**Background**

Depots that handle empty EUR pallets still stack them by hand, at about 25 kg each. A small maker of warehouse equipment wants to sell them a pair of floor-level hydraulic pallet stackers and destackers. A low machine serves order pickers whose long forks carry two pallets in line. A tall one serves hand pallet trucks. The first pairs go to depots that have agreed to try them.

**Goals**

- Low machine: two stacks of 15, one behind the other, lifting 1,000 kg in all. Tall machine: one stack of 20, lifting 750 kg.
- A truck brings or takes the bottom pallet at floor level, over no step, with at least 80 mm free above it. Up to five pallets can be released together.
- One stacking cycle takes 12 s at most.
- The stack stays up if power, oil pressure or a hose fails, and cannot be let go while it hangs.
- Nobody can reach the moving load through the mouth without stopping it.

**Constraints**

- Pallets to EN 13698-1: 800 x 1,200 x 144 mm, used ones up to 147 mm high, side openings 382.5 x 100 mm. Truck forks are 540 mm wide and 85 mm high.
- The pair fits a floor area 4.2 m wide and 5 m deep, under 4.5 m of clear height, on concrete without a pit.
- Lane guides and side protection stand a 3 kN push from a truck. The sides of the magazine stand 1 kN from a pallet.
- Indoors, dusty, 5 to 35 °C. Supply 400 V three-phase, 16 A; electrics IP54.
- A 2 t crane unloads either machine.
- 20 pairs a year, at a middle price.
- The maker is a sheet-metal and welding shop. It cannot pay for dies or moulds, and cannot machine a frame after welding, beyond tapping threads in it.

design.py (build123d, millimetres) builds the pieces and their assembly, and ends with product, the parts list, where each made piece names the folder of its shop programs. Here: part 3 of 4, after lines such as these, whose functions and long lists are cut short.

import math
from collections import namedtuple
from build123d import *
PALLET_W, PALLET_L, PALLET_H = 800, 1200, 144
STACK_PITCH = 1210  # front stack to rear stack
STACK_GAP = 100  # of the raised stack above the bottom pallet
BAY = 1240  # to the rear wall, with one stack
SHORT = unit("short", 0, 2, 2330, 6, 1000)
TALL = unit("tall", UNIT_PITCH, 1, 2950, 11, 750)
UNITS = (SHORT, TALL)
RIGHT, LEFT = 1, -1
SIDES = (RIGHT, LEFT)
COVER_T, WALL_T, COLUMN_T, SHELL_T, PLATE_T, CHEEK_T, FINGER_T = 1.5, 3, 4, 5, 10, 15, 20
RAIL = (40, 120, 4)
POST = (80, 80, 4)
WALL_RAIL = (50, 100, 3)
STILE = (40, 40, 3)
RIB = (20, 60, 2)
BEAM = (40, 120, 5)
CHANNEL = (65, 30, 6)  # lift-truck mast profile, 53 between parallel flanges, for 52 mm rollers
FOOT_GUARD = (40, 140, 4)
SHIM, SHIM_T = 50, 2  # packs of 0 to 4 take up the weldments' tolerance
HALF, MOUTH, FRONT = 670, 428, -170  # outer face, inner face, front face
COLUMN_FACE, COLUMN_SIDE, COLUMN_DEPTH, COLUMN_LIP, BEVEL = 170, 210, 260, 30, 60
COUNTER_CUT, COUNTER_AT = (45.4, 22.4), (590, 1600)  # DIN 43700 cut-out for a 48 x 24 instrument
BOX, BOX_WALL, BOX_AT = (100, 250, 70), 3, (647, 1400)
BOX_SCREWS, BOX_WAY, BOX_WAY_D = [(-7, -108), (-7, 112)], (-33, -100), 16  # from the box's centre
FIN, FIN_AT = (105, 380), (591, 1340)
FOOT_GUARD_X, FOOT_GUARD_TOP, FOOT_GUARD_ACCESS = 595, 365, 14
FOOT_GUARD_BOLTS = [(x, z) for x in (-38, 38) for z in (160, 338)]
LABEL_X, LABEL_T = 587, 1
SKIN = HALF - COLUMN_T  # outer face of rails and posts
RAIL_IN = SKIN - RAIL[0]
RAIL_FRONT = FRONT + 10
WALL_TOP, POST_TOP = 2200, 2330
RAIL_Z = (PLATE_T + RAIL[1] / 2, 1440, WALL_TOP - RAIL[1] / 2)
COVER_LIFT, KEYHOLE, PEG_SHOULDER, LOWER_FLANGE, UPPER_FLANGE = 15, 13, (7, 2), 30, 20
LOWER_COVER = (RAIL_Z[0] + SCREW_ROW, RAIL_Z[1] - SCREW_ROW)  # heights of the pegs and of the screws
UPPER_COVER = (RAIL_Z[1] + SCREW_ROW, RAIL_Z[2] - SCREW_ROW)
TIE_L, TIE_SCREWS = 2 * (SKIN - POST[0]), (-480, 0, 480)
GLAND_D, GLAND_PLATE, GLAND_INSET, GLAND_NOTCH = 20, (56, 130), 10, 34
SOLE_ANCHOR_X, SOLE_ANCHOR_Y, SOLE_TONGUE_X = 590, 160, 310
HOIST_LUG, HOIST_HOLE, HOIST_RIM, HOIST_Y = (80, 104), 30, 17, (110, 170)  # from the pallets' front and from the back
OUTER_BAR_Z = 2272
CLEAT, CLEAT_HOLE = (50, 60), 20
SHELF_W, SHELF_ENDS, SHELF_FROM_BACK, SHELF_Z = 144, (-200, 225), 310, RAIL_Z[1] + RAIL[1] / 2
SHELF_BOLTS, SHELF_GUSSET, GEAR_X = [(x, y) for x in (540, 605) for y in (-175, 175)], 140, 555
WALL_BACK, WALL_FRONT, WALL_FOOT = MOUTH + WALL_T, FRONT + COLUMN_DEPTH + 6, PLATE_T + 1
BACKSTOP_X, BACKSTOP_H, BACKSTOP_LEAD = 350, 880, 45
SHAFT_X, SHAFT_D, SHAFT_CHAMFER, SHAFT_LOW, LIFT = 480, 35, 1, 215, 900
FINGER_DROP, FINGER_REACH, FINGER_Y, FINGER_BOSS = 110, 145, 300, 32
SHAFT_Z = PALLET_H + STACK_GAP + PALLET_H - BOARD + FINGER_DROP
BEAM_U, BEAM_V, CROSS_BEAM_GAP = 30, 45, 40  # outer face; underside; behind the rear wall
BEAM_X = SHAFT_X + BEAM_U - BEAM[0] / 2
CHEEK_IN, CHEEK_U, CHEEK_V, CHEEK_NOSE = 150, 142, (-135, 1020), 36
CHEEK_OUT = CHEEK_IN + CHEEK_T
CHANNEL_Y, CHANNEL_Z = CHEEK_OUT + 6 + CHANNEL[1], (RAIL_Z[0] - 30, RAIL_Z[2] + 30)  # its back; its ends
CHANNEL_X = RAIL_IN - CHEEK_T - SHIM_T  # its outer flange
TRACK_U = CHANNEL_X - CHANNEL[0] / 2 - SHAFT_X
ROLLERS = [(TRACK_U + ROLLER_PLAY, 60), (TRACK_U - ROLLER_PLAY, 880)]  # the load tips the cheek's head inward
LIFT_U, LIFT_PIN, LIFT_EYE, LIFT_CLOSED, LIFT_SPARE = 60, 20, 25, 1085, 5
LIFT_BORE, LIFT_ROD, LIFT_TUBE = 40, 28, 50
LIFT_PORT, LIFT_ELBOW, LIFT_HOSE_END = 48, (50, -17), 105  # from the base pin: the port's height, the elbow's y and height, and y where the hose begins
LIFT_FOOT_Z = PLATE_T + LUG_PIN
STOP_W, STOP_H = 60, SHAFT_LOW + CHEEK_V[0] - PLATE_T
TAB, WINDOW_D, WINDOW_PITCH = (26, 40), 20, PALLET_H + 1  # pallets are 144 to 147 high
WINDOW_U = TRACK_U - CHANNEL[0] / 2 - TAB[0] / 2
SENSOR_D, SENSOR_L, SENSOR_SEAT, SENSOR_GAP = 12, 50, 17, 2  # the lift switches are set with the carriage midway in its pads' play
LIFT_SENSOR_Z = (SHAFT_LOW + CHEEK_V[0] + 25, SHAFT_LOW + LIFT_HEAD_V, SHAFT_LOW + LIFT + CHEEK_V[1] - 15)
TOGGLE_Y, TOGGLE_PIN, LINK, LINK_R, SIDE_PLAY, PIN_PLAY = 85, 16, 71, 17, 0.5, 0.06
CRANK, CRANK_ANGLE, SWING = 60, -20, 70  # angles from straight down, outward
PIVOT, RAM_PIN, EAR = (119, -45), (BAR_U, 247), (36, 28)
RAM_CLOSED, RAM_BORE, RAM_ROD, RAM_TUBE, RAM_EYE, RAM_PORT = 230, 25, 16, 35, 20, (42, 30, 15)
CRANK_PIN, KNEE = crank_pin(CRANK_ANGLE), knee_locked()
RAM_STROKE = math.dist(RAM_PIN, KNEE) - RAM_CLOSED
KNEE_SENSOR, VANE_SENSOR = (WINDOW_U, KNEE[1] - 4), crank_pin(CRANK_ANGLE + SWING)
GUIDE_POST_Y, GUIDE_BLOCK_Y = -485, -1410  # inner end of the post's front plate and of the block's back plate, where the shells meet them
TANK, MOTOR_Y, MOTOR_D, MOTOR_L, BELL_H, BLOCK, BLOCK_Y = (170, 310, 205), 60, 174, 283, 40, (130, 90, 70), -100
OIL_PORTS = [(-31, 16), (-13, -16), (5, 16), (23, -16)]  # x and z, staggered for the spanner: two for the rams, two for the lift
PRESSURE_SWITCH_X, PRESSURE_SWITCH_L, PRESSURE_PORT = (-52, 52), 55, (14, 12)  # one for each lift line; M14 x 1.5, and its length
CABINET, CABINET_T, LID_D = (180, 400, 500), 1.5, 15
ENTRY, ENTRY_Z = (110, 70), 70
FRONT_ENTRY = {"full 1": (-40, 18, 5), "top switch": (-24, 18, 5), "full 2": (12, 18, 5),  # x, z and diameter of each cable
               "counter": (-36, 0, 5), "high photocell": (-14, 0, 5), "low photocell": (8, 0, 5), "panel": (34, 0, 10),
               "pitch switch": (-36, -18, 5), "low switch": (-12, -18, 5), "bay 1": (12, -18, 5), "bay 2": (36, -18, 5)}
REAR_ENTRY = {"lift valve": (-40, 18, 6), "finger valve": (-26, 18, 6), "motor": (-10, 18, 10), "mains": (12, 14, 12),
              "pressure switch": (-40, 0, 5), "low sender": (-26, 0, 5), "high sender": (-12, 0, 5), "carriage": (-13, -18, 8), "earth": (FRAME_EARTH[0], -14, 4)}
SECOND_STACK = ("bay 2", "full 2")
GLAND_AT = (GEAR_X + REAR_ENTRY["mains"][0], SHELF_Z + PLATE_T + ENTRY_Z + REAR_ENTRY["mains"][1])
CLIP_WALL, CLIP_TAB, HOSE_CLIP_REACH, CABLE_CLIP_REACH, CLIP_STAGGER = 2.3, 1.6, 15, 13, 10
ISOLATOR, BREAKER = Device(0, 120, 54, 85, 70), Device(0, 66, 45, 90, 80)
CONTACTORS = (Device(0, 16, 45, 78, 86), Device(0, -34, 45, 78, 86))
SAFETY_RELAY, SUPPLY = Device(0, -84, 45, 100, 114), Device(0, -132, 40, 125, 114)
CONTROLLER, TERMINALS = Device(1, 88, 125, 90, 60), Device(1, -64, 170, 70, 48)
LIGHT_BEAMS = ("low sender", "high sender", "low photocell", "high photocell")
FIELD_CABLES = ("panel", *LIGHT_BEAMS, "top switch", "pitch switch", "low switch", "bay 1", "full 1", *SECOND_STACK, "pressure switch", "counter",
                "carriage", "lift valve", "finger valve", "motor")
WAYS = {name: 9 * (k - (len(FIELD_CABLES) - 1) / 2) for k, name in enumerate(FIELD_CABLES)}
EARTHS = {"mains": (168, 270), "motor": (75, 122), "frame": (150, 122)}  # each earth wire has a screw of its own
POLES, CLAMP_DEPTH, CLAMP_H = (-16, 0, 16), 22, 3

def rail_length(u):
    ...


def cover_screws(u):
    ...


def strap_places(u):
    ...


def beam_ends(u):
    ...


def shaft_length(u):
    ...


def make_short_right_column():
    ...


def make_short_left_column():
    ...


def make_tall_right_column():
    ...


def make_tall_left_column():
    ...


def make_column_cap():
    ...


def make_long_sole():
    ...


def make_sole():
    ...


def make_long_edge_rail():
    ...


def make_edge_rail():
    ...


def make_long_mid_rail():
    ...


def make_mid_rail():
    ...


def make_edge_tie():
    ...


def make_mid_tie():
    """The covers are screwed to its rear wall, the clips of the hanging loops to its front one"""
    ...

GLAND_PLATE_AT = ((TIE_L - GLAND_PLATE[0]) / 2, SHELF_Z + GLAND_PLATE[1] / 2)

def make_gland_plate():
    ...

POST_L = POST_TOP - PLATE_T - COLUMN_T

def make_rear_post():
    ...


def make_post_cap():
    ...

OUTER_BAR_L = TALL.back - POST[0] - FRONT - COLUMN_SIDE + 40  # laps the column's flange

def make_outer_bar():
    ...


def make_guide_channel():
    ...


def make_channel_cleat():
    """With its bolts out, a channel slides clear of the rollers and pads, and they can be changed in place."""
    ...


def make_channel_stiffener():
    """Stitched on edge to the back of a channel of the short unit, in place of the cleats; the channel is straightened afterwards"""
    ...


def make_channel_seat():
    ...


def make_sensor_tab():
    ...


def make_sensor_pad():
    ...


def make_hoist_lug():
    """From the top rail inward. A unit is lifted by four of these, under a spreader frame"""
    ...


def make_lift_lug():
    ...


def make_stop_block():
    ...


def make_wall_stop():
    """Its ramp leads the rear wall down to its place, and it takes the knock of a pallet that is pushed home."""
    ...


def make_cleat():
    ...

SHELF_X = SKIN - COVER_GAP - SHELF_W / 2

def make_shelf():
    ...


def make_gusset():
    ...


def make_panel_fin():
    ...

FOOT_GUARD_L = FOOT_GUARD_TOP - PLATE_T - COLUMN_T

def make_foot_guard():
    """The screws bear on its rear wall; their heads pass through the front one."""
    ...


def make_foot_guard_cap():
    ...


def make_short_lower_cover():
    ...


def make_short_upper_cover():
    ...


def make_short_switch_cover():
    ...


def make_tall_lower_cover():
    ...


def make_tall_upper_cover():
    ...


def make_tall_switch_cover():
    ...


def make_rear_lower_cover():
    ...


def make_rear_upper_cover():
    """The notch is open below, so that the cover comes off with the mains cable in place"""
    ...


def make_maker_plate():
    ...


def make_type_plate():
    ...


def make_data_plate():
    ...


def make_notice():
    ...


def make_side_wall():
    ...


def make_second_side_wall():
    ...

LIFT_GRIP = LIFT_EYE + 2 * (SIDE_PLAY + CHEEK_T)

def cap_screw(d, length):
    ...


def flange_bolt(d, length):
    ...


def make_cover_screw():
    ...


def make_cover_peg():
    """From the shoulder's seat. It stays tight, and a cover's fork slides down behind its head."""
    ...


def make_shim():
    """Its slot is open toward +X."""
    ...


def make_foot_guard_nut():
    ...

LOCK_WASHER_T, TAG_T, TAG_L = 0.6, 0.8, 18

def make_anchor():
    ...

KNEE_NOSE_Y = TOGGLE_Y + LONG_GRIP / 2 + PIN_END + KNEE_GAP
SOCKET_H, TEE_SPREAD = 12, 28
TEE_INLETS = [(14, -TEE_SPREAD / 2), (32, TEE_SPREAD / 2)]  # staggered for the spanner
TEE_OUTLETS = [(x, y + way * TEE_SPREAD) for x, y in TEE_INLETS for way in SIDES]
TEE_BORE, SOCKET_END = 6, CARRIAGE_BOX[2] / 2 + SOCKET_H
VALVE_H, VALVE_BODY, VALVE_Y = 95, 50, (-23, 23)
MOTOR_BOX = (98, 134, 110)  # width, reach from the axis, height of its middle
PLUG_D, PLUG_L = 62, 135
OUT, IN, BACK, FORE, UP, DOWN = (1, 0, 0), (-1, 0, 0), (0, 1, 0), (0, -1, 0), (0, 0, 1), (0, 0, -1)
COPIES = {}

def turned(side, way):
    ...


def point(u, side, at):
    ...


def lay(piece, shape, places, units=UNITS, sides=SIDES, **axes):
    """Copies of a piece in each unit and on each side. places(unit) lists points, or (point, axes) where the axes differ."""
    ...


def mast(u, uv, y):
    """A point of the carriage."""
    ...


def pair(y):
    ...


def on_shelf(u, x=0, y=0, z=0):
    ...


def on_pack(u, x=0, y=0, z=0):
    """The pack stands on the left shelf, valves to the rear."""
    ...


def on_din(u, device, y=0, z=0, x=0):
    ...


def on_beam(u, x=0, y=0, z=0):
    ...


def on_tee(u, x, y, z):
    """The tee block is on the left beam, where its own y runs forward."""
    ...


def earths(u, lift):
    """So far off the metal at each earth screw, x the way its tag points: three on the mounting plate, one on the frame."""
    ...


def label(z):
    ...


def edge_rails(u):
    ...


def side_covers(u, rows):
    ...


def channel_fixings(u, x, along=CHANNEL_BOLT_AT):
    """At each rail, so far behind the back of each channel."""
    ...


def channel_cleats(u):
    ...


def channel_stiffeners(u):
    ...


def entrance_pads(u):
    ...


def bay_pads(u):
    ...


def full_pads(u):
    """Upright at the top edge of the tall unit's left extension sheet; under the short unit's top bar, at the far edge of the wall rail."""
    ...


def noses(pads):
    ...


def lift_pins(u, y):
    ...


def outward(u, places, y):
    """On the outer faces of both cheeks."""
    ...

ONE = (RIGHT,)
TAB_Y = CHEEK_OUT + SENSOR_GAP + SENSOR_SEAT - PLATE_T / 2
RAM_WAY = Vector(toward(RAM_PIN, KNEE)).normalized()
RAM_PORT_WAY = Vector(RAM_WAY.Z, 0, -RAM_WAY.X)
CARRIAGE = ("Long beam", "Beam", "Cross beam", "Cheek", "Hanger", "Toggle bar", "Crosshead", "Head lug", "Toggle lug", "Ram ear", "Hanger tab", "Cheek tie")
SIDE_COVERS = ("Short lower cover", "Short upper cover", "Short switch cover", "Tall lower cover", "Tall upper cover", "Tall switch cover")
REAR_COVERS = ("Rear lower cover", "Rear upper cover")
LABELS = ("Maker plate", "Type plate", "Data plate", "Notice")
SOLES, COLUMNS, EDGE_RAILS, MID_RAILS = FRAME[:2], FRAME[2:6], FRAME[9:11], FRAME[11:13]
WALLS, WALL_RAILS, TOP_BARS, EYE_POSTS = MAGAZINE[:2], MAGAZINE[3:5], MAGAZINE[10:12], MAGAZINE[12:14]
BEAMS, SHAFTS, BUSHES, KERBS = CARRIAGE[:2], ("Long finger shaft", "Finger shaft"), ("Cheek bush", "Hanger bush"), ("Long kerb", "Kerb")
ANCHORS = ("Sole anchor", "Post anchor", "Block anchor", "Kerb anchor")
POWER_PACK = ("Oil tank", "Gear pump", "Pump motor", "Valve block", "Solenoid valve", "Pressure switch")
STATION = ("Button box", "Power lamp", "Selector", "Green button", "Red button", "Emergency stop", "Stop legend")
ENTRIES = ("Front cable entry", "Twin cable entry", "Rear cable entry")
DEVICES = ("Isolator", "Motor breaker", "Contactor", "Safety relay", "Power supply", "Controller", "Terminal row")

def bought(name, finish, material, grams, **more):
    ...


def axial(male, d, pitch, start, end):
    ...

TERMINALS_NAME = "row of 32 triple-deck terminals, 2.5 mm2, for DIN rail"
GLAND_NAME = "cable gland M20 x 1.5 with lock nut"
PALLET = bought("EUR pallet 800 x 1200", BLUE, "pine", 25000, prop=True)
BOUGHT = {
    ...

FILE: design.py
    "Terminal clamp": bought(TERMINALS_NAME, "brass", "brass", 16),
    "Mains gland": bought(GLAND_NAME, "light grey plastic", "PA6", 12, threads=axial(True, GLAND_D, 1.5, 0, -9)),
    "Gland nut": bought(GLAND_NAME, "light grey plastic", "PA6", 2, threads=axial(False, GLAND_D, 1.5, 0, 6)),
    "Mains plug": bought("CEE plug 400 V 16 A, five poles", "red plastic", "PA6", 160),
    "Floor pallet": PALLET,
    "Pallet": PALLET,
}


# ---------------------------------------------------------------- Joins, bodies and joints

# MAG welds; the walls are stitched
WELDS = [
    (SOLES, COLUMNS + EDGE_RAILS + ("Rear post", "Edge tie", "Foot lug", "Stop block", "Wall stop")),
    (COLUMNS, EDGE_RAILS + MID_RAILS + ("Column cap", "Outer bar", "Panel fin", "Photocell pad")),
    ("Rear post", EDGE_RAILS + MID_RAILS + ("Post cap", "Edge tie", "Mid tie", "Outer bar")),
    ("Guide channel", ("Channel cleat", "Channel stiffener", "Sensor tab")),
    (EDGE_RAILS, ("Cleat", "Channel seat", "Hoist lug")),
    (MID_RAILS, ("Shelf", "Shelf gusset", "Channel seat")),
    ("Shelf", "Shelf gusset"),
    ("Gland plate", ("Mid tie", "Rear post")),
    (WALLS, WALL_RAILS + ("Stile", "Rear wall")),
    ("Side wall", "Second side wall"),
    ("Wall rib", WALLS + WALL_RAILS + ("Rib foot",)),
    ("Sensor pad", WALLS + ("Long wall rail", "Extension sheet")),
    ("Rear wall", ("Rear wall rail", "Backstop")),
    (WALL_RAILS, ("Rear wall rail", "Stile", "Strap", "Bar lug")),
    ("Bar lug", TOP_BARS),
    ("Rear wall rail", EYE_POSTS + ("Extension upright",)),
    ("Extension sheet", ("Top bar", "Extension hoop")),
    ("Extension hoop", "Extension upright"),
    (BEAMS, ("Cross beam", "Cheek", "Hanger tab")),
    ("Cheek", ("Toggle bar", "Crosshead", "Cheek tie")),
    ("Crosshead", "Head lug"),
    ("Toggle bar", ("Toggle lug", "Ram ear")),
    ("Crank hub", "Crank arm"),
    ("Foot guard", "Foot guard cap"),
    ("Post foot", ("Post shell", "Post face", "Guide gusset")),
    ("Post shell", ("Post shell cap", "Post face", "Shell nut bar")),
    ("Block foot", ("Block shell", "Block back")),
    ("Block shell", ("Block shell cap", "Block back")),
    ("Guide rail", ("Post face", "Block back", "Guide gusset")),
    ("Kerb post", ("Kerb foot", "Kerb post cap", "Post nut bar")),
]
PRESSED = [(BUSHES, ("Cheek", "Hanger")), ("Finger pin", ("Finger", "Vane") + SHAFTS), ("Hub pin", ("Crank hub",) + SHAFTS),
           ("Crank tie", "Crank link"), ("Rocker tie", "Rocker link")]
CLIPPED = [(DEVICES, "DIN rail"), ("Cycle counter", COLUMNS)]


def copies(pieces, u=None, side=None):
    pieces = [pieces] if isinstance(pieces, str) else pieces
    return [c for p in pieces for c in COPIES[p] if u in (None, c.unit) and side in (None, c.side)]


def names(pieces, u=None, side=None):
    return [c.name for c in copies(pieces, u, side)]


def one(pieces, u, side=None):
    return names(pieces, u, side)[0]


def meet(a, b, gap=0.3):
    return all(lo - gap <= other_hi and other_lo - gap <= hi for lo, hi, other_lo, other_hi in zip(a.box.min, a.box.max, b.box.min, b.box.max))


def joins(kinds, how):
    return [[a.name, b.name, how] for first, second in kinds for a in copies(first) for b in copies(second) if meet(a, b)]


def part_of(u, side, word):
    return f"{u.name} {'right' if side == RIGHT else 'left'} {word}"


def roller_places(u):
    return list(enumerate(outward(u, ROLLERS, CHEEK_OUT)))


def stack(u, k):
    return names("Pallet", u)[k * (u.pallets - 1):(k + 1) * (u.pallets - 1)]


def bodies(u):
    on_carriage = CARRIAGE + BUSHES + ("Roller stud", "Roller washer", "Roller nut", "Roller lock nut", "Slide pad", "Pad sleeve", "Pad screw", "Lift rod", "Head pin",
                                       "Head circlip", "Ram pin", "Ram circlip", "Pivot pin", "Pivot circlip", "Tee block", "Sensor box", "Beam screw", "Finger switch",
                                       "Knee switch", "Hanger bolt")
    each_side = {"fingers": SHAFTS + ("Finger", "Vane", "Crank hub", "Crank arm", "Finger pin", "Hub pin"),
                 "rocker": ("Rocker link", "Rocker tie", "Knee pin", "Knee circlip"), "link": ("Crank link", "Crank tie", "Crank pin", "Crank circlip"),
                 "barrel": "Ram barrel", "rod": "Ram rod"}
    found = {f"{u.name} carriage": names(on_carriage, u)}
    for k in range(u.stacks):
        found.update({f"{u.name} stack {k + 1}": stack(u, k), f"{u.name} bottom pallet {k + 1}": [names("Floor pallet", u)[k]]})
    for side in SIDES:
        found.update({part_of(u, side, word): names(pieces, u, side) for word, pieces in each_side.items()})
        found.update({part_of(u, side, f"roller {k + 1}"): [name] for k, name in enumerate(names("Roller ring", u, side))})
    return found


LIFT_RANGE = [SHAFT_LOW - SHAFT_Z, SHAFT_LOW + LIFT - SHAFT_Z]
OIL_BAR, OPENING_BAR, LIFT_SPEED, RAM_SPEED = 65, 12, 76, 90


def thrust(bore, rod=0, bar=OIL_BAR):
    return round(bar / 10 * math.pi / 4 * (bore**2 - rod**2))


RAM_PULL = thrust(RAM_BORE, RAM_ROD, OPENING_BAR)


def joint(name, kind, on, moves, at, axis, **more):
    return {"name": name, "type": kind, "on": on, "moves": moves, "at": at, "axis": list(axis), **more}


def joints(u):
    carriage, fingers_out = f"{u.name} carriage", {part_of(u, side, "ram"): -RAM_STROKE for side in SIDES}
    found = [joint(f"{u.name} lift", "slide", "frames", carriage, point(u, RIGHT, (0, u.mid, SHAFT_Z)), UP, range=LIFT_RANGE)]
    for side in SIDES:
        fingers, rocker, link, barrel, rod = (part_of(u, side, word) for word in ("fingers", "rocker", "link", "barrel", "rod"))
        shaft, pivot, knee, ram_pin = (point(u, side, mast(u, uv, TOGGLE_Y)) for uv in ((0, 0), PIVOT, KNEE, RAM_PIN))
        opening = (0, -side, 0)
        found += [joint(f"{fingers} swing", "hinge", carriage, fingers, shaft, opening),
                  joint(f"{rocker} pivot", "hinge", carriage, rocker, pivot, opening),
                  joint(part_of(u, side, "knee"), "hinge", rocker, link, knee, opening),
                  joint(f"{barrel} pivot", "hinge", carriage, barrel, ram_pin, opening),
                  joint(part_of(u, side, "ram"), "slide", barrel, rod, knee, turned(side, RAM_WAY), range=[-RAM_STROKE, 0])]
        found += [joint(part_of(u, side, f"roller {k + 1} spin"), "hinge", carriage, part_of(u, side, f"roller {k + 1}"), point(u, side, at), BACK) for k, (at, _) in roller_places(u)]
    # Pallets have no guide of their own: they ride up on the fingers, and a truck takes them in and out at the front
    for k in range(u.stacks):
        raised, bottom, middle = f"{u.name} stack {k + 1}", f"{u.name} bottom pallet {k + 1}", point(u, RIGHT, (0, PALLET_L / 2 + k * STACK_PITCH, 0))
        found += [joint(raised, "slide", "frames", raised, middle, UP, range=[-STACK_GAP, u.height], loose=True, after=fingers_out),
                  joint(bottom, "slide", "frames", bottom, middle, UP, range=[0, u.height], loose=True, after={**fingers_out, raised: u.height})]
    return found


def rolling(u, side):
    """Each track roller runs on a flange of its channel."""
    rings, channels = copies("Roller ring", u, side), copies("Guide channel", u, side)
    return [{"follows": part_of(u, side, f"roller {k + 1} spin"), "drive": f"{u.name} lift", "between": [ring.name, channel.name], "friction": True}
            for k, ring in enumerate(rings) for channel in channels if meet(ring, channel)]


def loops(u, side):
    return [{"between": [part_of(u, side, a), part_of(u, side, b)], "at": point(u, side, mast(u, uv, TOGGLE_Y)), "axis": list(BACK)}
            for a, b, uv in (("link", "fingers", CRANK_PIN), ("rod", "rocker", KNEE))]


def stops(u):
    """The top switch ends the lift's rise, just short of the pistons' end. A ram that opens its fingers runs fully home."""
    return [{"joint": f"{u.name} lift", "at": LIFT_RANGE[0], "between": [one("Cheek", u), one("Stop block", u)]},
            *[{"joint": part_of(u, side, "ram"), "at": 0, "between": [one("Crank link", u, side), one("Toggle lug", u, side)]} for side in SIDES]]


def drives(u):
    lift = {"joint": f"{u.name} lift", "by": [one("Lift barrel", u), one("Lift rod", u)], "rated": 2 * thrust(LIFT_BORE), "peak": 2 * thrust(LIFT_BORE), "speed": LIFT_SPEED, "brake": True}
    return [lift, *[{"joint": part_of(u, side, "ram"), "by": [one("Ram barrel", u, side), one("Ram rod", u, side)], "rated": RAM_PULL,
                     "peak": thrust(RAM_BORE), "speed": RAM_SPEED} for side in SIDES]]


def tool(u):
    return {"on": one("Cross beam", u), "at": point(u, RIGHT, (0, u.mid, SHAFT_Z - FINGER_DROP)), "payload_kg": u.payload}


def work(u):
    lift = f"{u.name} lift"
    return [{"drive": lift, "by": "fluid", "out": lift, "travel": LIFT, "newtons": round(u.payload * 9.81), "rated": 2 * thrust(LIFT_BORE)},
            *[{"drive": part_of(u, side, "ram"), "by": "fluid", "out": part_of(u, side, "fingers swing"), "travel": SWING, "rated": RAM_PULL} for side in SIDES]]


def stage(lift, raised, bottom, ram, seconds):
    """Both units at the same point of their cycle."""
    move = {}
    for u in UNITS:
        move.update({f"{u.name} lift": lift, **{part_of(u, side, "ram"): ram for side in SIDES}})
        move.update({f"{u.name} {word} {k + 1}": value for k in range(u.stacks) for word, value in (("stack", raised), ("bottom pallet", bottom))})
    return {"move": move, "seconds": seconds}


def stacking_cycle(height):
    """Sets the stack down on the bottom pallet, takes a new hold one pallet lower, and lifts all."""
    landed, free, low, out = -STACK_GAP, LIFT_RANGE[0] + WINDOW_PITCH, LIFT_RANGE[0], -RAM_STROKE
    hold = landed - PALLET_H
    return [stage(landed, landed, 0, 0, 1), stage(free, landed, 0, 0, 0.3), stage(free, landed, 0, out, 1), stage(low, landed, 0, out, 1.2),
            stage(low, landed, 0, 0, 1), stage(hold, landed, 0, 0, 0.3), stage(hold + height, landed + height, height, 0, 4)]


# ---------------------------------------------------------------- Cables and hoses

LEAD, CORE, LIFT_HOSE, RAM_HOSE = 5, 4, 14, 14  # thermoplastic hoses, all DN8: the rams open on low pressure, and need wide lines
RAIL_LANE = RAIL_IN + 11  # between the guide channels and the covers' flanges
BEAM_TOP = SHAFT_Z + BEAM_V + BEAM[1]
PORT_Z = SHELF_Z + PLATE_T + TANK[2] + BLOCK[2] / 2
BEND, LOOP_TOP, LOOP_SAG = 3.5, 1250, 200  # bend radius in diameters


def leg(u, body, corners, d):
    """Points and directions along a line whose corners are rounded."""
    corners = [Vector(c) + (u.x, 0, 0) for c in corners]
    ways = [(b - a).normalized() for a, b in zip(corners, corners[1:])]
    stations = [(corners[0], ways[0])]
    for corner, before, after in zip(corners[1:], ways, ways[1:]):
        back = max(BEND * d * math.tan(math.radians(before.get_angle(after)) / 2), d)
        stations += [(corner - before * back, before), (corner + after * back, after)]
    stations.append((corners[-1], ways[-1]))
    kept = [s for s, before in zip(stations, [None, *stations]) if before is None or (s[0] - before[0]).dot(s[1]) > 0.5]
    return [[body, [round(v, 1) for v in at], [round(v, 3) for v in way]] for at, way in kept]


def cable(u, d, finish, **legs):
    """Legs by body: frames, carriage, or a ram's barrel as right or left. Between two legs it hangs free."""
    body = {"frames": "frames", "carriage": f"{u.name} carriage", "right": part_of(u, RIGHT, "barrel"), "left": part_of(u, LEFT, "barrel")}
    return {"d": d, "finish": finish, "through": [p for word, corners in legs.items() for p in leg(u, body[word], corners, d)]}


def on_side(side, corners):
    return [turned(side, c) for c in corners]


def hanging_loop(socket, y):
    """The foot of a loop that hangs from a clip at that y, and rises into a socket under the carriage."""
    foot, chamfer = socket.Z - LOOP_SAG, 0.3 * (y - socket.Y)
    return [(socket.X, y, socket.Z), (socket.X, y, foot + chamfer), (socket.X, y - chamfer, foot), (socket.X, socket.Y + chamfer, foot), (socket.X, socket.Y, foot + chamfer), socket]


def in_clip(u, d):
    return u.back - RAIL[0] - CLIP_WALL - d / 2


def hoses(u):
    port_y, floor = u.back - SHELF_FROM_BACK - BLOCK_Y + BLOCK[1] / 2 + SOCKET_H, PLATE_T + LIFT_HOSE / 2 + 1
    ports = [(GEAR_X + x, PORT_Z + z) for x, z in OIL_PORTS]
    lane, start, height = SHAFT_X + LIFT_U, u.mid + LIFT_HOSE_END, LIFT_FOOT_Z + LIFT_ELBOW[1]

    def drop(port, y, z):
        return on_side(LEFT, [(port[0], port_y, port[1]), (port[0], y, port[1]), (port[0], y, z)])

    to_elbow = [(lane, start + 200, floor), (lane, start + 60, height), (lane, start, height)]
    found = [cable(u, LIFT_HOSE, "black rubber", frames=drop(ports[2], u.back - 70, floor) + on_side(LEFT, [(ports[2][0], u.back - 170, floor), (lane, u.back - 280, floor), *to_elbow])),
             cable(u, LIFT_HOSE, "black rubber", frames=drop(ports[3], u.back - 50, floor) + [(lane, u.back - 50, floor), *to_elbow])]
    over, hanging, apart = BEAM_TOP + 60, in_clip(u, RAM_HOSE), RAM_HOSE + 2
    behind = max(on_tee(u, x, y, 0).Y for x, y in TEE_OUTLETS) + 70
    for k, (x, y) in enumerate(TEE_INLETS):
        found.append(cable(u, RAM_HOSE, "black rubber", frames=drop(ports[k], hanging, LOOP_TOP), carriage=on_side(LEFT, hanging_loop(on_tee(u, x, y, -SOCKET_END), hanging))))
        rear, front = (on_tee(u, x, y + along, SOCKET_END) for along in pair(TEE_SPREAD))
        run, lying, across = BEAM_X - 18 + apart * k, BEAM_TOP + RAM_HOSE / 2 + 1, beam_ends(u)[1] - 38 + apart * k
        port = Vector(mast(u, RAM_PIN, TOGGLE_Y + (2 * k - 1) * RAM_PORT[2])) + RAM_WAY * RAM_PORT[0] + RAM_PORT_WAY * RAM_PORT[1]
        to_ram, at_ram = [(run, u.mid + 220, port.Z + 12), (run, u.mid + 165, port.Z + 12)], [port + RAM_PORT_WAY * 10, port]
        found.append(cable(u, RAM_HOSE, "black rubber", carriage=on_side(LEFT, [front, (front.X, front.Y, over), (front.X, front.Y - 70, over), *to_ram]), left=on_side(LEFT, at_ram)))
        found.append(cable(u, RAM_HOSE, "black rubber", carriage=[
            *on_side(LEFT, [rear, (rear.X, rear.Y, over), (rear.X, behind, over), (run, across - 90, lying), (run, across, lying)]),
            (run, across, lying), (run, u.mid + 340, lying), *to_ram], right=at_ram))
    return found

def finger_leads(u):
    """The knee switch's lead keeps under the beam until it is behind the lift switches."""
    found, lying, face = [], BEAM_TOP + LEAD / 2 + 1, SHAFT_X + BEAM_U
    knee, vane = Vector(mast(u, KNEE_SENSOR, KNEE_NOSE_Y + SENSOR_L)), Vector(mast(u, VANE_SENSOR, SENSOR_SEAT - CHEEK_OUT - SENSOR_L))
    under, behind, ahead = SHAFT_Z + BEAM_V - LEAD, u.mid + 250, u.mid - 250
    risers = [[knee, knee + (0, 20, 0), (face - LEAD, knee.Y + 20, under - 55), (face - LEAD, knee.Y + 20, under - 10), (face + LEAD, behind, under - 10), (face + LEAD, behind, lying + 10)],
              [vane, (vane.X, ahead, vane.Z), (vane.X, ahead, lying + 10)]]
    for k, riser in enumerate(risers):
        run, across = BEAM_X + 8 + 7 * k, beam_ends(u)[1] - 12 + 7 * k
        start = [*riser, (run, riser[-1][1] + 50, lying)]
        front, rear = (Vector(on_beam(u, TEE_INLETS[k][0], TEE_INLETS[k][1] + along, SOCKET_END)) for along in pair(TEE_SPREAD))

        def plug_in(socket, way):
            return [(run, socket.Y - way * 50, lying), (socket.X, socket.Y, lying + 15), socket]

        found.append(cable(u, LEAD, "black rubber", carriage=start + plug_in(front, 1)))
        found.append(cable(u, LEAD, "black rubber", carriage=on_side(LEFT, [*start, (run, across, lying)]) + [(run, across, lying), *plug_in(rear, -1)]))
    return found


def terminal(u, device, y, end, depth=CLAMP_DEPTH):
    """On a device's top (end 1) or underside (end -1)."""
    return Vector(on_din(u, device, y, end * (device.height / 2 + CLAMP_H * (device in (ISOLATOR, TERMINALS))), depth))


def sheath_end(u, name):
    """The motor cable is stripped below its terminals, where its earth core branches off."""
    return terminal(u, TERMINALS, WAYS[name], -1) - (0, 0, 12 if name == "motor" else 0)


def leaving(u, name):
    """From the terminal row out through the cabinet's cable entry. Gives the diameter, the corners and the point outside the entry."""
    way, (x, z, d) = (-1, FRONT_ENTRY[name]) if name in FRONT_ENTRY else (1, REAR_ENTRY[name])
    start, hole = sheath_end(u, name), Vector(on_shelf(u, x, way * (CABINET[1] / 2 + 4), ENTRY_Z + z))
    return d, [start, (start.X, start.Y, hole.Z), hole - (0, way * 25, 0)], hole


def tails(pads):
    return [nose + (SENSOR_L, 0, 0) for nose in noses(pads)]


def down_column(u, k, z):
    """From behind a column at that height, down inside it to a light barrier."""
    tail = tails(entrance_pads(u))[k]
    x = tail.X + 30 - 10 * k
    return [(x, 0, z), (x, tail.Y + 40, z), (x, tail.Y + 40, tail.Z + 200), (x, tail.Y, tail.Z + 80), (x, tail.Y, tail.Z), tail]


def front_cables(u):
    found, riser = [], u.mid + CHANNEL_Y + LEAD

    def to_column(name, z, step, end):
        d, corners, hole = leaving(u, name)
        turn = hole.Y - BEND * d - 1
        found.append(cable(u, d, "grey rubber", frames=corners + [(hole.X, turn, hole.Z), (RAIL_LANE + step, turn, z), (RAIL_LANE + step, 110, z), *end]))

    def down_channel(name, k, end):
        d, corners, hole = leaving(u, name)
        lane = CHANNEL_X - CHANNEL[0] + 6 + 8 * k
        found.append(cable(u, d, "black rubber", frames=corners + [(hole.X, riser, hole.Z), (lane, riser, RAIL_Z[1]), (lane, riser, Vector(end[0]).Z + 80), *end]))

    way_x, way_z = BOX_AT[0] + BOX_WAY[0], BOX_AT[1] + BOX_WAY[1]
    to_column("panel", 1540, 3, [(way_x, 0, 1540), (way_x, -70, 1540), (way_x, -70, way_z), (way_x, FRONT - 24, way_z)])
    to_column("counter", 1625, 0, [(COUNTER_AT[0], -40, COUNTER_AT[1]), (COUNTER_AT[0], FRONT + 45, COUNTER_AT[1])])
    for k, name in enumerate(("low photocell", "high photocell")):
        to_column(name, 1565 + 15 * k, 0, down_column(u, k, 1565 + 15 * k))
    low, pitch, top = (Vector(SHAFT_X + WINDOW_U, u.mid + CHEEK_OUT + SENSOR_GAP + SENSOR_L, z) for z in LIFT_SENSOR_Z)
    for k, (name, tail) in enumerate((("pitch switch", pitch), ("low switch", low))):
        down_channel(name, k, [tail + (0, 19, 60), tail + (0, 19, 0), tail])
    d, corners, hole = leaving(u, "top switch")
    found.append(cable(u, d, "black rubber", frames=corners + [(hole.X, top.Y + 19, hole.Z), top + (0, 19, 0), top]))
    for k, tail in enumerate(tails(bay_pads(u))):
        way, rail, floor = (1 if tail.Y > riser else -1), RAIL_IN - LEAD, PLATE_T + 15
        foot = (CHANNEL_X - CHANNEL[0] + 22 + 8 * k, riser, floor)
        down_channel(f"bay {k + 1}", 2 + k, [foot, (rail, riser + way * 50, floor), (rail, tail.Y - 30, floor), tail + (30, 0, 0), tail])
    for k, tail in enumerate(tails(full_pads(u))):
        d, corners, hole = leaving(u, f"full {k + 1}")
        turn, beside, z = hole.Y - 21, MOUTH + WALL_RAIL[0] + LEAD + 7 * k, WALL_TOP - WALL_RAIL[1] / 2
        along, end = [(beside, turn, z)], [(beside, tail.Y + 60, z), (tail.X + 20, tail.Y, z), tail + (20, 0, 0), tail]
        if u is TALL:  # round the back of the magazine to its left side
            corner = (beside + LEAD, u.bay + WALL_RAIL[0] + 2 * LEAD, z)
            along, end = [*along, corner], on_side(LEFT, [corner, *end])
        found.append(cable(u, d, "black rubber", frames=corners + [(hole.X, turn, hole.Z), (hole.X, turn, z - 120), *along, *end]))
    return found


def rear_cables(u):
    found, inside, block_z = [], WALL_BACK + RIB[0] + 8, TANK[2] + BLOCK[2]

    def to_left(name, behind, lane, z, end):
        d, corners, hole = leaving(u, name)
        y, lane, lying = u.back - behind, u.back - lane, SHELF_Z + d / 2 + 1
        found.append(cable(u, d, "grey rubber", frames=corners + [(hole.X, y, hole.Z), (430, y, hole.Z), (280, lane, lying)] + on_side(LEFT, [
            (200, lane, lying), (330, lane, z), (end[0][0], lane, z), *end])))

    for name, behind, lane, end in (("motor", 30, 10, on_pack(u, -MOTOR_BOX[0] / 2, MOTOR_Y + MOTOR_BOX[1] - 38, TANK[2] + BELL_H + MOTOR_BOX[2])),
                                    ("lift valve", 58, 27, on_pack(u, -15, BLOCK_Y + VALVE_Y[1], block_z + VALVE_H - 12)),
                                    ("finger valve", 46, 20, on_pack(u, -15, BLOCK_Y + VALVE_Y[0], block_z + VALVE_H - 12))):
        to_left(name, behind, lane, end[2], [(inside, end[1], end[2]), end])
    end, second = (on_pack(u, x, BLOCK_Y - BLOCK[1] / 2 - PRESSURE_SWITCH_L, block_z - BLOCK[2] / 2) for x in PRESSURE_SWITCH_X)
    to_left("pressure switch", 70, 46, end[2], [end])
    # From the first switch's plug a short lead goes over the hoses to the second, which is in series with it
    a, b = Vector(end), Vector(second)
    found.append(cable(u, LEAD, "black rubber", frames=on_side(LEFT, [a + (0, 0, 6), a + (0, 22, 6), a + (0, 22, 45), b + (0, 22, 45), b + (0, 22, 0), b])))
    for k, name in enumerate(("low sender", "high sender")):
        z = SHELF_Z + 30 + 10 * k
        to_left(name, 60 - 10 * k, 40 - 6 * k, z, [(inside, WALL_FRONT + 110, z), *down_column(u, k, z)])
    d, corners, hole = leaving(u, "carriage")
    socket, hanging = Vector(on_beam(u, *TEE_INLETS[1], -SOCKET_END)), in_clip(u, d)
    found.append(cable(u, d, "black rubber", frames=corners + [(hole.X, hanging, hole.Z), (hole.X, hanging, LOOP_TOP)], carriage=hanging_loop(socket, hanging)))
    d, feed, (x, z) = REAR_ENTRY["mains"][2], terminal(u, ISOLATOR, 0, 1), GLAND_AT
    riser, floor = feed.Y + 30, PLUG_D / 2
    found.append(cable(u, d, "black rubber", frames=[feed, feed + (0, 0, 46), (x + 35, riser, feed.Z + 46), (x + 35, riser, z + 200), (x, riser, z + 70), (x, riser, z),
                                                    (x, u.back + 120, z), (x, u.back + 120, floor), (x - 300, u.back + 120, floor)]))
    return found


def cabinet_wires(u):
    """Each end is a device, a place along it, and its top or underside. Behind the breaker and the power supply, one wire stands
    for a bundle: three phases, or 24 V with its return and signals"""
    def wire(start, end, colour, rise=16):
        a, b = terminal(u, *start), terminal(u, *end)
        z = (a.Z + b.Z) / 2 if start[2] != end[2] else start[2] * (max(start[2] * a.Z, start[2] * b.Z) + rise)
        return cable(u, CORE, f"{colour} plastic", frames=[a, (a.X, a.Y, z), (b.X, b.Y, z), b] if abs(a.Y - b.Y) > 28 else [a, b])

    first, second, deep = *CONTACTORS, CLAMP_DEPTH + 14
    signals = [name for name in FIELD_CABLES[-2::-1] if name not in LIGHT_BEAMS and (u is SHORT or name not in SECOND_STACK)]
    sheath = terminal(u, ISOLATOR, 0, 1) + (0, 0, 40)
    cores = [cable(u, CORE, "black plastic", frames=[sheath, pole + (0, 0, 12), pole]) for pole in (terminal(u, ISOLATOR, y, 1) for y in POLES[::2])]
    cores.append(cable(u, CORE, "black plastic", frames=[sheath_end(u, "motor"), terminal(u, TERMINALS, WAYS["motor"], -1)]))
    return [*cores, *[wire((ISOLATOR, y, -1), (BREAKER, -y / 2, -1), "black", 22 + y / 3) for y in POLES], wire((BREAKER, 0, 1), (first, 8, 1), "black"), wire((first, 0, -1), (second, 0, -1), "black"),
            wire((second, -14, -1, deep), (TERMINALS, WAYS["motor"], 1), "black"), wire((ISOLATOR, 0, -1), (SUPPLY, -10, -1), "black", 20),
            wire((ISOLATOR, POLES[0], -1), (SUPPLY, 0, -1), "black", 15),
            wire((SUPPLY, 0, 1), (SAFETY_RELAY, -6, 1), "blue"), wire((SUPPLY, 10, -1, deep), (CONTROLLER, 56, 1, deep), "blue"),
            wire((SAFETY_RELAY, 18, -1, deep), (CONTROLLER, 46, 1, deep), "blue"),
            *[wire((coil, 14, -1, deep), (CONTROLLER, 26 + 10 * k, 1, deep), "blue") for k, coil in enumerate(CONTACTORS)],
            wire((SAFETY_RELAY, 6, 1), (second, 0, 1), "violet"), wire((second, 14, 1), (first, -6, 1), "violet"), wire((first, -14, 1, deep), (SAFETY_RELAY, 16, 1, deep), "violet"),  # feedback loop
            *[wire((SAFETY_RELAY, 7 * k - 18, -1, deep), (TERMINALS, WAYS[name], 1), "blue") for k, name in enumerate(("panel", *LIGHT_BEAMS))],
            *[wire((TERMINALS, WAYS[name], 1), (CONTROLLER, 8 * k - 48, 1), "blue", 16 + 4.5 * k) for k, name in enumerate(signals)],
            wire((TERMINALS, WAYS["pressure switch"], 1), (TERMINALS, WAYS["finger valve"], 1), "blue"),
            *earth_wires(u, sheath)]


def earth_wires(u, mains_sheath):
    """The earth cores of the mains and the motor cable go to the mounting plate, and a wire from there to the frame."""
    mains, motor, bond, frame = (Vector(at) + Vector(axes["x"]) * TAG_L for at, axes in earths(u, 3))
    motor_sheath = sheath_end(u, "motor")
    x, z, _ = REAR_ENTRY["earth"]
    hole = Vector(on_shelf(u, x, CABINET[1] / 2, ENTRY_Z + z))
    runs = [[mains_sheath, (mains_sheath.X, mains.Y, mains_sheath.Z), (mains_sheath.X, mains.Y, mains.Z + 65), mains + (0, 0, 25), mains],
            [motor_sheath, motor_sheath - (0, 0, 15), motor - (0, 18, 0), motor],
            [bond, (bond.X, bond.Y, hole.Z - 30), (hole.X, bond.Y, hole.Z - 30), hole - (0, 22, 0), (hole.X, frame.Y + 19, hole.Z), frame + (0, 19, 0), frame]]
    return [cable(u, CORE, "#7fb030 plastic", frames=run) for run in runs]


def flows(u):
    return [{"of": "oil", "bar": OIL_BAR, "in": point(u, LEFT, on_tee(u, x, y, 2 - SOCKET_END)), "out": point(u, LEFT, on_tee(u, x, y + along, SOCKET_END - 2)), "bore": 4}
            for x, y in TEE_INLETS for along in pair(TEE_SPREAD)]


# ---------------------------------------------------------------- Order of assembly


def put(u, pieces, *path, sides=SIDES, pick=slice(None)):
    """One step a side. The path is (way, length) after (way, length), from the piece's place outward, for the right side."""
    steps = []
    for side in sides:
        if chosen := names(pieces, u, side)[pick]:
            moves = [[round(v * length, 2) for v in turned(side, way)] for way, length in path]
            steps.append({"put": chosen, "path": moves} if len(path) > 1 else {"put": chosen, "from": turned(side, path[0][0]), "travel": path[0][1]} if path else {"put": chosen})
    return steps


def group(name, *steps):
    return [{"group": name, "steps": [s for some in steps for s in some]}]


def join_up(name, way, travel):
    return [{"put": [f"@{name}"], "from": list(way), "travel": travel}]


REAR_ONE, FRONT_ONE, REAR_TWO, FRONT_TWO = slice(0, 1), slice(1, 2), slice(0, 2), slice(2, 4)


def weld_frame(u):
    return [*put(u, SOLES, (UP, 50)), *put(u, "Foot lug", (UP, 50)), *put(u, "Rear post", (UP, 100)), *put(u, EDGE_RAILS + MID_RAILS + ("Outer bar",), (OUT, 150)),
            *put(u, ("Edge tie", "Mid tie"), (BACK, 150)), *put(u, COLUMNS, (FORE, 350)), *put(u, "Photocell pad", (BACK, 300)), *put(u, ("Column cap", "Post cap"), (UP, 50)),
            *put(u, "Panel fin", (FORE, 50)), *put(u, "Wall stop", (UP, 130), (BACK, 200)), *put(u, "Gland plate", (BACK, 50)),
            *put(u, ("Stop block", "Channel seat", "Hoist lug", "Cleat", "Shelf"), (IN, 250)), *put(u, "Shelf gusset", (IN, 250))]


def channels(u):
    """The name of each channel with its cleats or stiffener, its side, its place in the pair, and the way off its rollers."""
    return [(part_of(u, side, f"{word} channel"), side, k, way) for side in SIDES for k, (word, way) in enumerate((("rear", BACK), ("front", FORE)))]


def weld_channels(u):
    fixing, count = ("Channel stiffener", 1) if u is SHORT else ("Channel cleat", len(RAIL_Z))
    return [s for name, side, k, way in channels(u) for s in group(
        name, put(u, "Guide channel", sides=[side], pick=slice(k, k + 1)), put(u, fixing, (way, 50), sides=[side], pick=slice(k * count, (k + 1) * count)),
        put(u, "Sensor tab", (IN, 50), sides=[side]) if way == BACK else [])]


def fit_channels(u):
    """They come down beside the hanging carriage, slide onto its rollers, and are set to it."""
    steps = [{"put": [f"@{name}"], "path": [[0, way[1] * (CHANNEL[1] - 4), 0], [0, 0, u.height]]} for name, _, _, way in channels(u)]
    return steps + put(u, "Channel shim", (UP, 70)) + put(u, "Channel bolt", (IN, 40))


def weld_magazine(u):
    return [*put(u, "Rear wall rail"), *put(u, WALL_RAILS, (FORE, 50)), *put(u, "Rear wall", (DOWN, 50)), *put(u, "Second side wall", (IN, 100)), *put(u, "Side wall", (IN, 100)),
            *put(u, ("Stile", "Wall rib"), (OUT, 100)), *put(u, "Rib foot", (OUT, 100)), *put(u, "Backstop", (DOWN, 900)), *put(u, ("Strap", "Bar lug") + EYE_POSTS, (UP, 100)),
            *put(u, TOP_BARS, (UP, 100)), *put(u, "Extension upright", (UP, 150)), *put(u, "Extension hoop", (BACK, 1300)), *put(u, "Extension sheet", (UP, 750)),
            *put(u, "Sensor pad", (OUT, 100)), *put(u, ("Lifting ring", "Eye bolt"), (UP, 31), (BACK, 150))]


BARS = (("pivot bar", "Toggle bar", slice(0, 1), "Toggle lug", UP), ("ram bar", "Toggle bar", slice(1, 2), "Ram ear", DOWN), ("crosshead", "Crosshead", slice(None), "Head lug", DOWN))


def weld_bars(u):
    """Each pair of lugs is welded to its bar and reamed in line before the bar goes between the cheeks."""
    return [s for side in SIDES for word, bar, pick, lugs, way in BARS
            for s in group(part_of(u, side, word), put(u, bar, sides=[side], pick=pick), put(u, lugs, (way, 100), sides=[side]))]


def weld_carriage(u):
    """A mandrel through the bush seats holds each pair of cheeks in line while they are welded."""
    bars = [s for side in SIDES for word, *_ in BARS for s in join_up(part_of(u, side, word), turned(side, OUT), 150)]
    return [*put(u, "Cross beam"), *put(u, BEAMS, (OUT, 50)), *put(u, ("Cheek", "Hanger tab"), (OUT, 150)), *bars, *put(u, "Cheek tie", (OUT, 150))]


def toggle_pin(u, place):
    return [*put(u, f"{place} pin", (FORE, 80), (DOWN if place == "Crank" else OUT, 200)), *put(u, f"{place} circlip", (BACK, 10), (DOWN if place == "Crank" else OUT, 200))]


def fit_carriage(u):
    steps = put(u, "Hanger", (OUT, 150))
    for pick, way in ((FRONT_ONE, BACK), (REAR_ONE, FORE)):
        steps += put(u, "Cheek bush", (way, 25), (IN, 100), pick=pick) + put(u, "Hanger bush", (way, 25), (IN, 100), pick=pick)
    for side in SIDES:
        steps += join_up(part_of(u, side, "crank"), turned(side, IN), 150)
    steps += [*put(u, ("Vane", "Finger"), (IN, 150)), *put(u, SHAFTS, (FORE, shaft_length(u) + 100)), *put(u, ("Finger pin", "Hub pin"), (IN, 100)),
              *put(u, "Hanger bolt", (BACK, 50), pick=REAR_TWO), *put(u, "Hanger bolt", (FORE, 50), pick=FRONT_TWO),
              *put(u, "Crank link", (IN, 250)), *put(u, "Rocker link", (IN, 250)), *put(u, ("Ram barrel", "Ram rod"), (OUT, 37), (UP, 5), (OUT, 115)),
              *toggle_pin(u, "Crank"), *toggle_pin(u, "Pivot"), *toggle_pin(u, "Knee"), *toggle_pin(u, "Ram"),
              *put(u, ("Crank tie", "Rocker tie"), (FORE, 80), (DOWN, 200))]
    for pick, way, inside in ((FRONT_TWO, FORE, BACK), (REAR_TWO, BACK, FORE)):
        steps += [*put(u, "Slide pad", (way, 40), pick=pick), *put(u, "Pad sleeve", (way, 60), pick=pick), *put(u, "Pad screw", (way, 60), pick=pick)]
        for side in SIDES:
            steps += [{"put": list(roller), "from": list(way), "travel": 50} for roller in zip(names("Roller stud", u, side)[pick], names("Roller ring", u, side)[pick])]
        for piece, travel in (("Roller washer", 27), ("Roller nut", 21), ("Roller lock nut", 11)):
            steps += put(u, piece, (inside, travel), (OUT, 100), pick=pick)
    return steps + put(u, "Finger switch", (FORE, 25), (DOWN, 200)) + put(u, "Knee switch", (BACK, 50), (DOWN, 200))


def fit_cabinet(u):
    return [{"put": names(("Cabinet",) + ENTRIES, u), "from": list(OUT), "travel": 250}, *put(u, "Cabinet bolt", (UP, 20), (OUT, 200)), *put(u, "DIN rail", (OUT, 250)),
            *put(u, "Rail screw", (OUT, 250)), *[s for piece in ("Earth washer", "Earth tag", "Earth screw") for s in (
                *put(u, piece, (OUT, 250), pick=slice(len(EARTHS))), *put(u, piece, (UP, 15), (IN, 100), (BACK, 200), pick=slice(len(EARTHS), None)))],
            *put(u, DEVICES[1:-1], (OUT, 250)), *put(u, ("Isolator", "Isolator pole"), (OUT, 250)),
            *put(u, ("Terminal row", "Terminal clamp"), (OUT, 250)), *join_up(f"{u.name} lid", OUT, 100), *put(u, "Lid screw", (OUT, 50))]


def build_unit(u):
    frame, magazine, carriage = (f"{u.name} {word}" for word in ("machine", "magazine", "lift carriage"))
    cranks = [s for side in SIDES for s in group(part_of(u, side, "crank"), put(u, "Crank hub", sides=[side]), put(u, "Crank arm", (FORE, 40), sides=[side]))]
    guards = [s for side in SIDES if u is SHORT for s in group(part_of(u, side, "foot guard"), put(u, "Foot guard", sides=[side]), put(u, "Foot guard cap", (UP, 30), sides=[side]))]
    guards_on = [s for side in SIDES if u is SHORT for s in join_up(part_of(u, side, "foot guard"), FORE, 200)]
    wall_bolts = [s for k, way in enumerate((FORE, BACK)) for s in put(u, "Wall bolt", (UP, 150), (OUT, 40), (way, 100), (OUT, 250), pick=slice(k, None, 2))]
    lid = group(f"{u.name} lid", put(u, "Cabinet lid"), put(u, "Isolator handle", (OUT, 40)), put(u, "Handle nut", (IN, 40)))
    return [*cranks, *guards, *lid, *weld_bars(u), *weld_channels(u), *group(carriage, weld_carriage(u), fit_carriage(u)), *group(magazine, weld_magazine(u)), *group(
        frame, weld_frame(u), guards_on, put(u, "Foot guard screw", (FORE, 80)), put(u, "Foot guard nut", (BACK, 300)),
        put(u, ("Lift barrel", "Lift rod"), (UP, 60), (IN, 300)), put(u, "Foot pin", (FORE, 70), (IN, 300)), put(u, "Foot circlip", (BACK, 7), (IN, 300)),
        join_up(carriage, UP, u.height), put(u, "Head pin", (FORE, 70), (IN, 250)), put(u, "Head circlip", (BACK, 10), (IN, 250)), fit_channels(u),
        put(u, ("Tee block", "Sensor box"), (OUT, 200)), put(u, "Beam screw", (OUT, 200)),
        put(u, "Lift switch", (BACK, 25), (IN, 200)), put(u, ("Photocell", "Photocell sender"), (OUT, 20), (BACK, 300), (IN, 400)), put(u, "Cycle counter", (FORE, 80)),
        [{"put": names(STATION, u), "from": list(FORE), "travel": 150}], put(u, ("Box screw", "Panel grommet"), (BACK, 300)),
        put(u, "Strap shim", (UP, 40)), join_up(magazine, UP, u.height), wall_bolts, put(u, "Strap washer", (UP, 40)), put(u, "Strap bolt", (UP, 40)),
        put(u, "Pallet sensor", (OUT, 15), (FORE, 40), (UP, 130), (OUT, 300)), put(u, "Full sensor", (OUT, 300)),
        put(u, POWER_PACK, (OUT, 250)), put(u, "Pack washer", (UP, 20), (OUT, 200)), put(u, "Pack bolt", (UP, 20), (OUT, 200)), fit_cabinet(u),
        put(u, "Mains gland", (BACK, 40)), put(u, "Gland nut", (FORE, 12), (IN, 200)),
        put(u, ("Hose clip", "Cable clip"), (FORE, 20), (DOWN, 200)), put(u, ("Hose clip screw", "Cable clip screw"), (FORE, 20), (DOWN, 200)),
        put(u, "Cover peg", (OUT, 30)), put(u, "Rear cover peg", (BACK, 30)), put(u, LABELS, (FORE, 30)))]


def weld_guide(u, side):
    one_side = {"sides": [side]}
    return [*group(part_of(u, side, "floor guide"), put(u, "Post foot", **one_side), put(u, "Post shell", (UP, 50), **one_side), put(u, "Shell nut bar", (UP, 220), **one_side),
                   put(u, "Post face", (UP, 260), **one_side), put(u, "Post shell cap", (UP, 30), **one_side), put(u, "Guide rail", (FORE, 50), **one_side), put(u, "Guide gusset", (OUT, 60), **one_side),
                   put(u, "Block back", (FORE, 50), **one_side), put(u, "Block foot", (DOWN, 30), **one_side), put(u, "Block shell", (FORE, 60), **one_side),
                   put(u, "Block shell cap", (UP, 30), **one_side)),
            *group(part_of(u, side, "kerb stand"), put(u, "Kerb foot", **one_side), put(u, "Kerb post", (UP, 30), **one_side), put(u, "Post nut bar", (UP, 220), **one_side),
                   put(u, "Kerb post cap", (UP, 30), **one_side))]


def install(u):
    steps = [*join_up(f"{u.name} machine", UP, 3000), *put(u, "Sole anchor", (UP, 130), (OUT, 200)), *put(u, SIDE_COVERS, (UP, COVER_LIFT), (OUT, 60)),
             *put(u, "Cover screw", (OUT, 30)), *put(u, REAR_COVERS, (UP, COVER_LIFT), (BACK, 40)), *put(u, "Rear cover screw", (BACK, 30))]
    for side in SIDES:
        steps += [*weld_guide(u, side), *join_up(part_of(u, side, "floor guide"), UP, 300), *join_up(part_of(u, side, "kerb stand"), UP, 300)]
    return steps + [*put(u, ANCHORS[1:], (UP, 300)), *put(u, KERBS, (UP, 300)), *put(u, "Kerb washer", (OUT, 30)), *put(u, "Kerb bolt", (OUT, 100)), *put(u, "Mains plug", (UP, 100))]


def load(u):
    """Pallets come in from the front, the rear ones first. They really enter at floor level with the fingers swung out, and the
    machine lifts them; here each comes in at its own height, past fingers that stay closed"""
    pallets_in = [name for k in reversed(range(u.stacks)) for name in [names("Floor pallet", u)[k], *stack(u, k)]]
    return [{"put": [name], "from": list(FORE), "travel": u.back - GUIDE_BLOCK_Y} for name in pallets_in]


if __name__ == "__main__":
    assembly = Compound(children=[
        # Frames
        *lay("Long sole", make_long_sole(), lambda u: [(0, 0, PLATE_T / 2)], [SHORT], x=OUT, y=BACK),  # Long sole
        *lay("Sole", make_sole(), lambda u: [(0, 0, PLATE_T / 2)], [TALL], x=OUT, y=BACK),  # Sole
        *lay("Short right column", make_short_right_column(), lambda u: [(HALF, FRONT, PLATE_T)], [SHORT], [RIGHT], y=BACK, z=UP),  # Short right column
        *lay("Short left column", make_short_left_column(), lambda u: [(HALF, FRONT, PLATE_T)], [SHORT], [LEFT], y=BACK, z=UP),  # Short left column
        *lay("Tall right column", make_tall_right_column(), lambda u: [(HALF, FRONT, PLATE_T)], [TALL], [RIGHT], y=BACK, z=UP),  # Tall right column
        *lay("Tall left column", make_tall_left_column(), lambda u: [(HALF, FRONT, PLATE_T)], [TALL], [LEFT], y=BACK, z=UP),  # Tall left column
        *lay("Column cap", make_column_cap(), lambda u: [(HALF, FRONT, u.height - COLUMN_T / 2)], x=OUT, y=BACK),  # Column cap
        *lay("Rear post", make_rear_post(), lambda u: [(SKIN - POST[0] / 2, u.back - POST[0] / 2, PLATE_T + POST_L / 2)], x=UP, y=OUT),  # Rear post
        *lay("Post cap", make_post_cap(), lambda u: [(SKIN - POST[0] / 2, u.back - POST[0] / 2, POST_TOP - COLUMN_T / 2)], x=OUT, y=BACK),  # Post cap
        *lay("Long edge rail", make_long_edge_rail(), edge_rails, [SHORT]),  # Long edge rail
        *lay("Edge rail", make_edge_rail(), edge_rails, [TALL]),  # Edge rail
        *lay("Long mid rail", make_long_mid_rail(), lambda u: [(SKIN - RAIL[0] / 2, RAIL_FRONT + rail_length(u) / 2, RAIL_Z[1])], [SHORT], x=BACK, y=OUT),  # Long mid rail
        *lay("Mid rail", make_mid_rail(), lambda u: [(SKIN - RAIL[0] / 2, RAIL_FRONT + rail_length(u) / 2, RAIL_Z[1])], [TALL], x=BACK, y=OUT),  # Mid rail
        *lay("Edge tie", make_edge_tie(), lambda u: [((0, u.back - RAIL[0] / 2, z), dict(y=BACK, z=way)) for z, way in ((RAIL_Z[0], UP), (RAIL_Z[2], DOWN))], sides=ONE),  # Edge tie
        *lay("Mid tie", make_mid_tie(), lambda u: [(0, u.back - RAIL[0] / 2, RAIL_Z[1])], sides=ONE, y=BACK, z=UP),  # Mid tie
        *lay("Outer bar", make_outer_bar(), lambda u: [(SKIN - STILE[0] / 2, u.back - POST[0] - OUTER_BAR_L / 2, OUTER_BAR_Z)], [TALL], x=BACK, y=OUT),  # Outer bar
        *lay("Hoist lug", make_hoist_lug(), lambda u: [(RAIL_IN, y, RAIL_Z[2]) for y in (HOIST_Y[0], u.back - HOIST_Y[1])], x=IN, y=UP),  # Hoist lug
        *lay("Photocell pad", make_sensor_pad(), entrance_pads, x=BACK, y=UP),  # Photocell pad
        *lay("Channel seat", make_channel_seat(), lambda u: channel_fixings(u, RAIL_IN - CHEEK_T / 2), x=BACK, y=UP),  # Channel seat
        *lay("Guide channel", make_guide_channel(), lambda u: [((SHAFT_X + TRACK_U, u.mid + way * CHANNEL_Y, sum(CHANNEL_Z) / 2), dict(x=UP, z=(0, -way, 0))) for way in SIDES]),  # Guide channel
        *lay("Channel cleat", make_channel_cleat(), channel_cleats, [TALL]),  # Channel cleat
        *lay("Channel stiffener", make_channel_stiffener(), channel_stiffeners, [SHORT]),  # Channel stiffener
        *lay("Channel shim", make_shim(), lambda u: channel_fixings(u, CHANNEL_X), x=DOWN, z=OUT),  # Channel shim
        *lay("Channel bolt", flange_bolt(10, 25), lambda u: channel_fixings(u, CHANNEL_X - PLATE_T), z=IN),  # Channel bolt
        *lay("Sensor tab", make_sensor_tab(), lambda u: [(SHAFT_X + WINDOW_U, u.mid + TAB_Y, z) for z in LIFT_SENSOR_Z], sides=ONE, x=OUT, y=UP),  # Sensor tab
        *lay("Foot lug", make_lift_lug(), lambda u: [lift_pins(u, y)[0] for y in pair((LIFT_GRIP - CHEEK_T) / 2)], x=OUT, y=UP),  # Foot lug
        *lay("Stop block", make_stop_block(), lambda u: [(SHAFT_X, u.mid + y, PLATE_T + STOP_H / 2) for y in pair(CHEEK_IN + CHEEK_T / 2)], x=OUT, y=UP),  # Stop block
        *lay("Wall stop", make_wall_stop(), lambda u: [(BACKSTOP_X, u.bay + WALL_T, PLATE_T)], x=BACK, y=UP),  # Wall stop
        *lay("Gland plate", make_gland_plate(), lambda u: [(GLAND_PLATE_AT[0], u.back - GLAND_INSET - WALL_T / 2, GLAND_PLATE_AT[1])], sides=ONE, x=OUT, y=UP),  # Gland plate
        *lay("Cleat", make_cleat(), lambda u: [(RAIL_IN - CLEAT[0] / 2, y, WALL_TOP - SHIM_T - PLATE_T / 2) for y in strap_places(u)], x=OUT, y=BACK),  # Cleat
        *lay("Shelf", make_shelf(), lambda u: [on_shelf(u, SHELF_X - GEAR_X, 0, -PLATE_T / 2)], x=OUT, y=BACK),  # Shelf
        *lay("Shelf gusset", make_gusset(), lambda u: [on_shelf(u, RAIL_IN - GEAR_X, y, -PLATE_T) for y in pair(SHELF_GUSSET)], x=IN, y=DOWN),  # Shelf gusset
        *lay("Panel fin", make_panel_fin(), lambda u: [(FIN_AT[0], FRONT - FIN[0] / 2, FIN_AT[1])], sides=ONE, x=BACK, y=UP),  # Panel fin
        *lay("Foot guard", make_foot_guard(), lambda u: [(FOOT_GUARD_X, FRONT - FOOT_GUARD[0] / 2, PLATE_T + FOOT_GUARD_L / 2)], [SHORT], x=UP, y=BACK),  # Foot guard
        *lay("Foot guard cap", make_foot_guard_cap(), lambda u: [(FOOT_GUARD_X, FRONT - FOOT_GUARD[0] / 2, FOOT_GUARD_TOP - COLUMN_T / 2)], [SHORT], x=BACK, y=OUT),  # Foot guard cap
        *lay("Foot guard screw", cap_screw(8, 20), lambda u: [(FOOT_GUARD_X + x, FRONT - FOOT_GUARD[2], z) for x, z in FOOT_GUARD_BOLTS], [SHORT], z=FORE),  # Foot guard screw
        *lay("Foot guard nut", make_foot_guard_nut(), lambda u: [(FOOT_GUARD_X + x, FRONT + COLUMN_T, z) for x, z in FOOT_GUARD_BOLTS], [SHORT], z=BACK),  # Foot guard nut
        *lay("Sole anchor", make_anchor(), lambda u: [(SOLE_ANCHOR_X, y, PLATE_T) for y in (SOLE_ANCHOR_Y, u.back - SOLE_ANCHOR_Y)], z=UP),  # Sole anchor
        # Covers and plates
        *lay("Short lower cover", make_short_lower_cover(), lambda u: side_covers(u, LOWER_COVER), [SHORT], y=OUT, z=UP),  # Short lower cover
        *lay("Short upper cover", make_short_upper_cover(), lambda u: side_covers(u, UPPER_COVER)[:1], [SHORT], [RIGHT], y=OUT, z=UP),  # Short upper cover
        *lay("Short upper cover", make_short_upper_cover(), lambda u: side_covers(u, UPPER_COVER), [SHORT], [LEFT], y=OUT, z=UP),  # Short upper cover
        *lay("Short switch cover", make_short_switch_cover(), lambda u: side_covers(u, UPPER_COVER)[1:], [SHORT], [RIGHT], y=OUT, z=UP),  # Short switch cover
        *lay("Tall lower cover", make_tall_lower_cover(), lambda u: side_covers(u, LOWER_COVER), [TALL], y=OUT, z=UP),  # Tall lower cover
        *lay("Tall upper cover", make_tall_upper_cover(), lambda u: side_covers(u, UPPER_COVER), [TALL], [LEFT], y=OUT, z=UP),  # Tall upper cover
        *lay("Tall switch cover", make_tall_switch_cover(), lambda u: side_covers(u, UPPER_COVER), [TALL], [RIGHT], y=OUT, z=UP),  # Tall switch cover
        *lay("Rear lower cover", make_rear_lower_cover(), lambda u: [(0, u.back + COVER_T / 2, LOWER_COVER[0])], sides=ONE, x=OUT, y=UP),  # Rear lower cover
        *lay("Rear upper cover", make_rear_upper_cover(), lambda u: [(0, u.back + COVER_T / 2, UPPER_COVER[0])], sides=ONE, x=OUT, y=UP),  # Rear upper cover
        *lay("Cover peg", make_cover_peg(), lambda u: [(SKIN, y, rows[0]) for y in cover_screws(u) for rows in (LOWER_COVER, UPPER_COVER)], z=OUT),  # Cover peg
        *lay("Cover screw", make_cover_screw(), lambda u: [(SKIN + COVER_T, y, rows[1]) for y in cover_screws(u) for rows in (LOWER_COVER, UPPER_COVER)], z=OUT),  # Cover screw
        *lay("Rear cover peg", make_cover_peg(), lambda u: [(x, u.back, rows[0]) for x in TIE_SCREWS for rows in (LOWER_COVER, UPPER_COVER)], sides=ONE, z=BACK),  # Rear cover peg
        *lay("Rear cover screw", make_cover_screw(), lambda u: [(x, u.back + COVER_T, rows[1]) for x in TIE_SCREWS for rows in (LOWER_COVER, UPPER_COVER)], sides=ONE, z=BACK),  # Rear cover screw
        *lay("Maker plate", make_maker_plate(), lambda u: [label(2258 if u is SHORT else 2150)], sides=ONE, x=OUT, y=UP),  # Maker plate
        *lay("Type plate", make_type_plate(), lambda u: [label(2165 if u is SHORT else 2280)], sides=ONE, x=OUT, y=UP),  # Type plate
        *lay("Data plate", make_data_plate(), lambda u: [label(1760)], sides=ONE, x=OUT, y=UP),  # Data plate
        *lay("Notice", make_notice(), lambda u: [(HALF - COLUMN_FACE / 2 - 1, FRONT - LABEL_T / 2, 1546)], [SHORT], [LEFT], x=OUT, y=UP),  # Notice
        # Magazines
        *lay("Side wall", make_side_wall(), lambda u: [(MOUTH + WALL_T / 2, BAY, 0)], x=FORE, y=UP),  # Side wall
        *lay("Second side wall", make_second_side_wall(), lambda u: [(MOUTH + WALL_T / 2, u.bay, 0)], [SHORT], x=FORE, y=UP),  # Second side wall
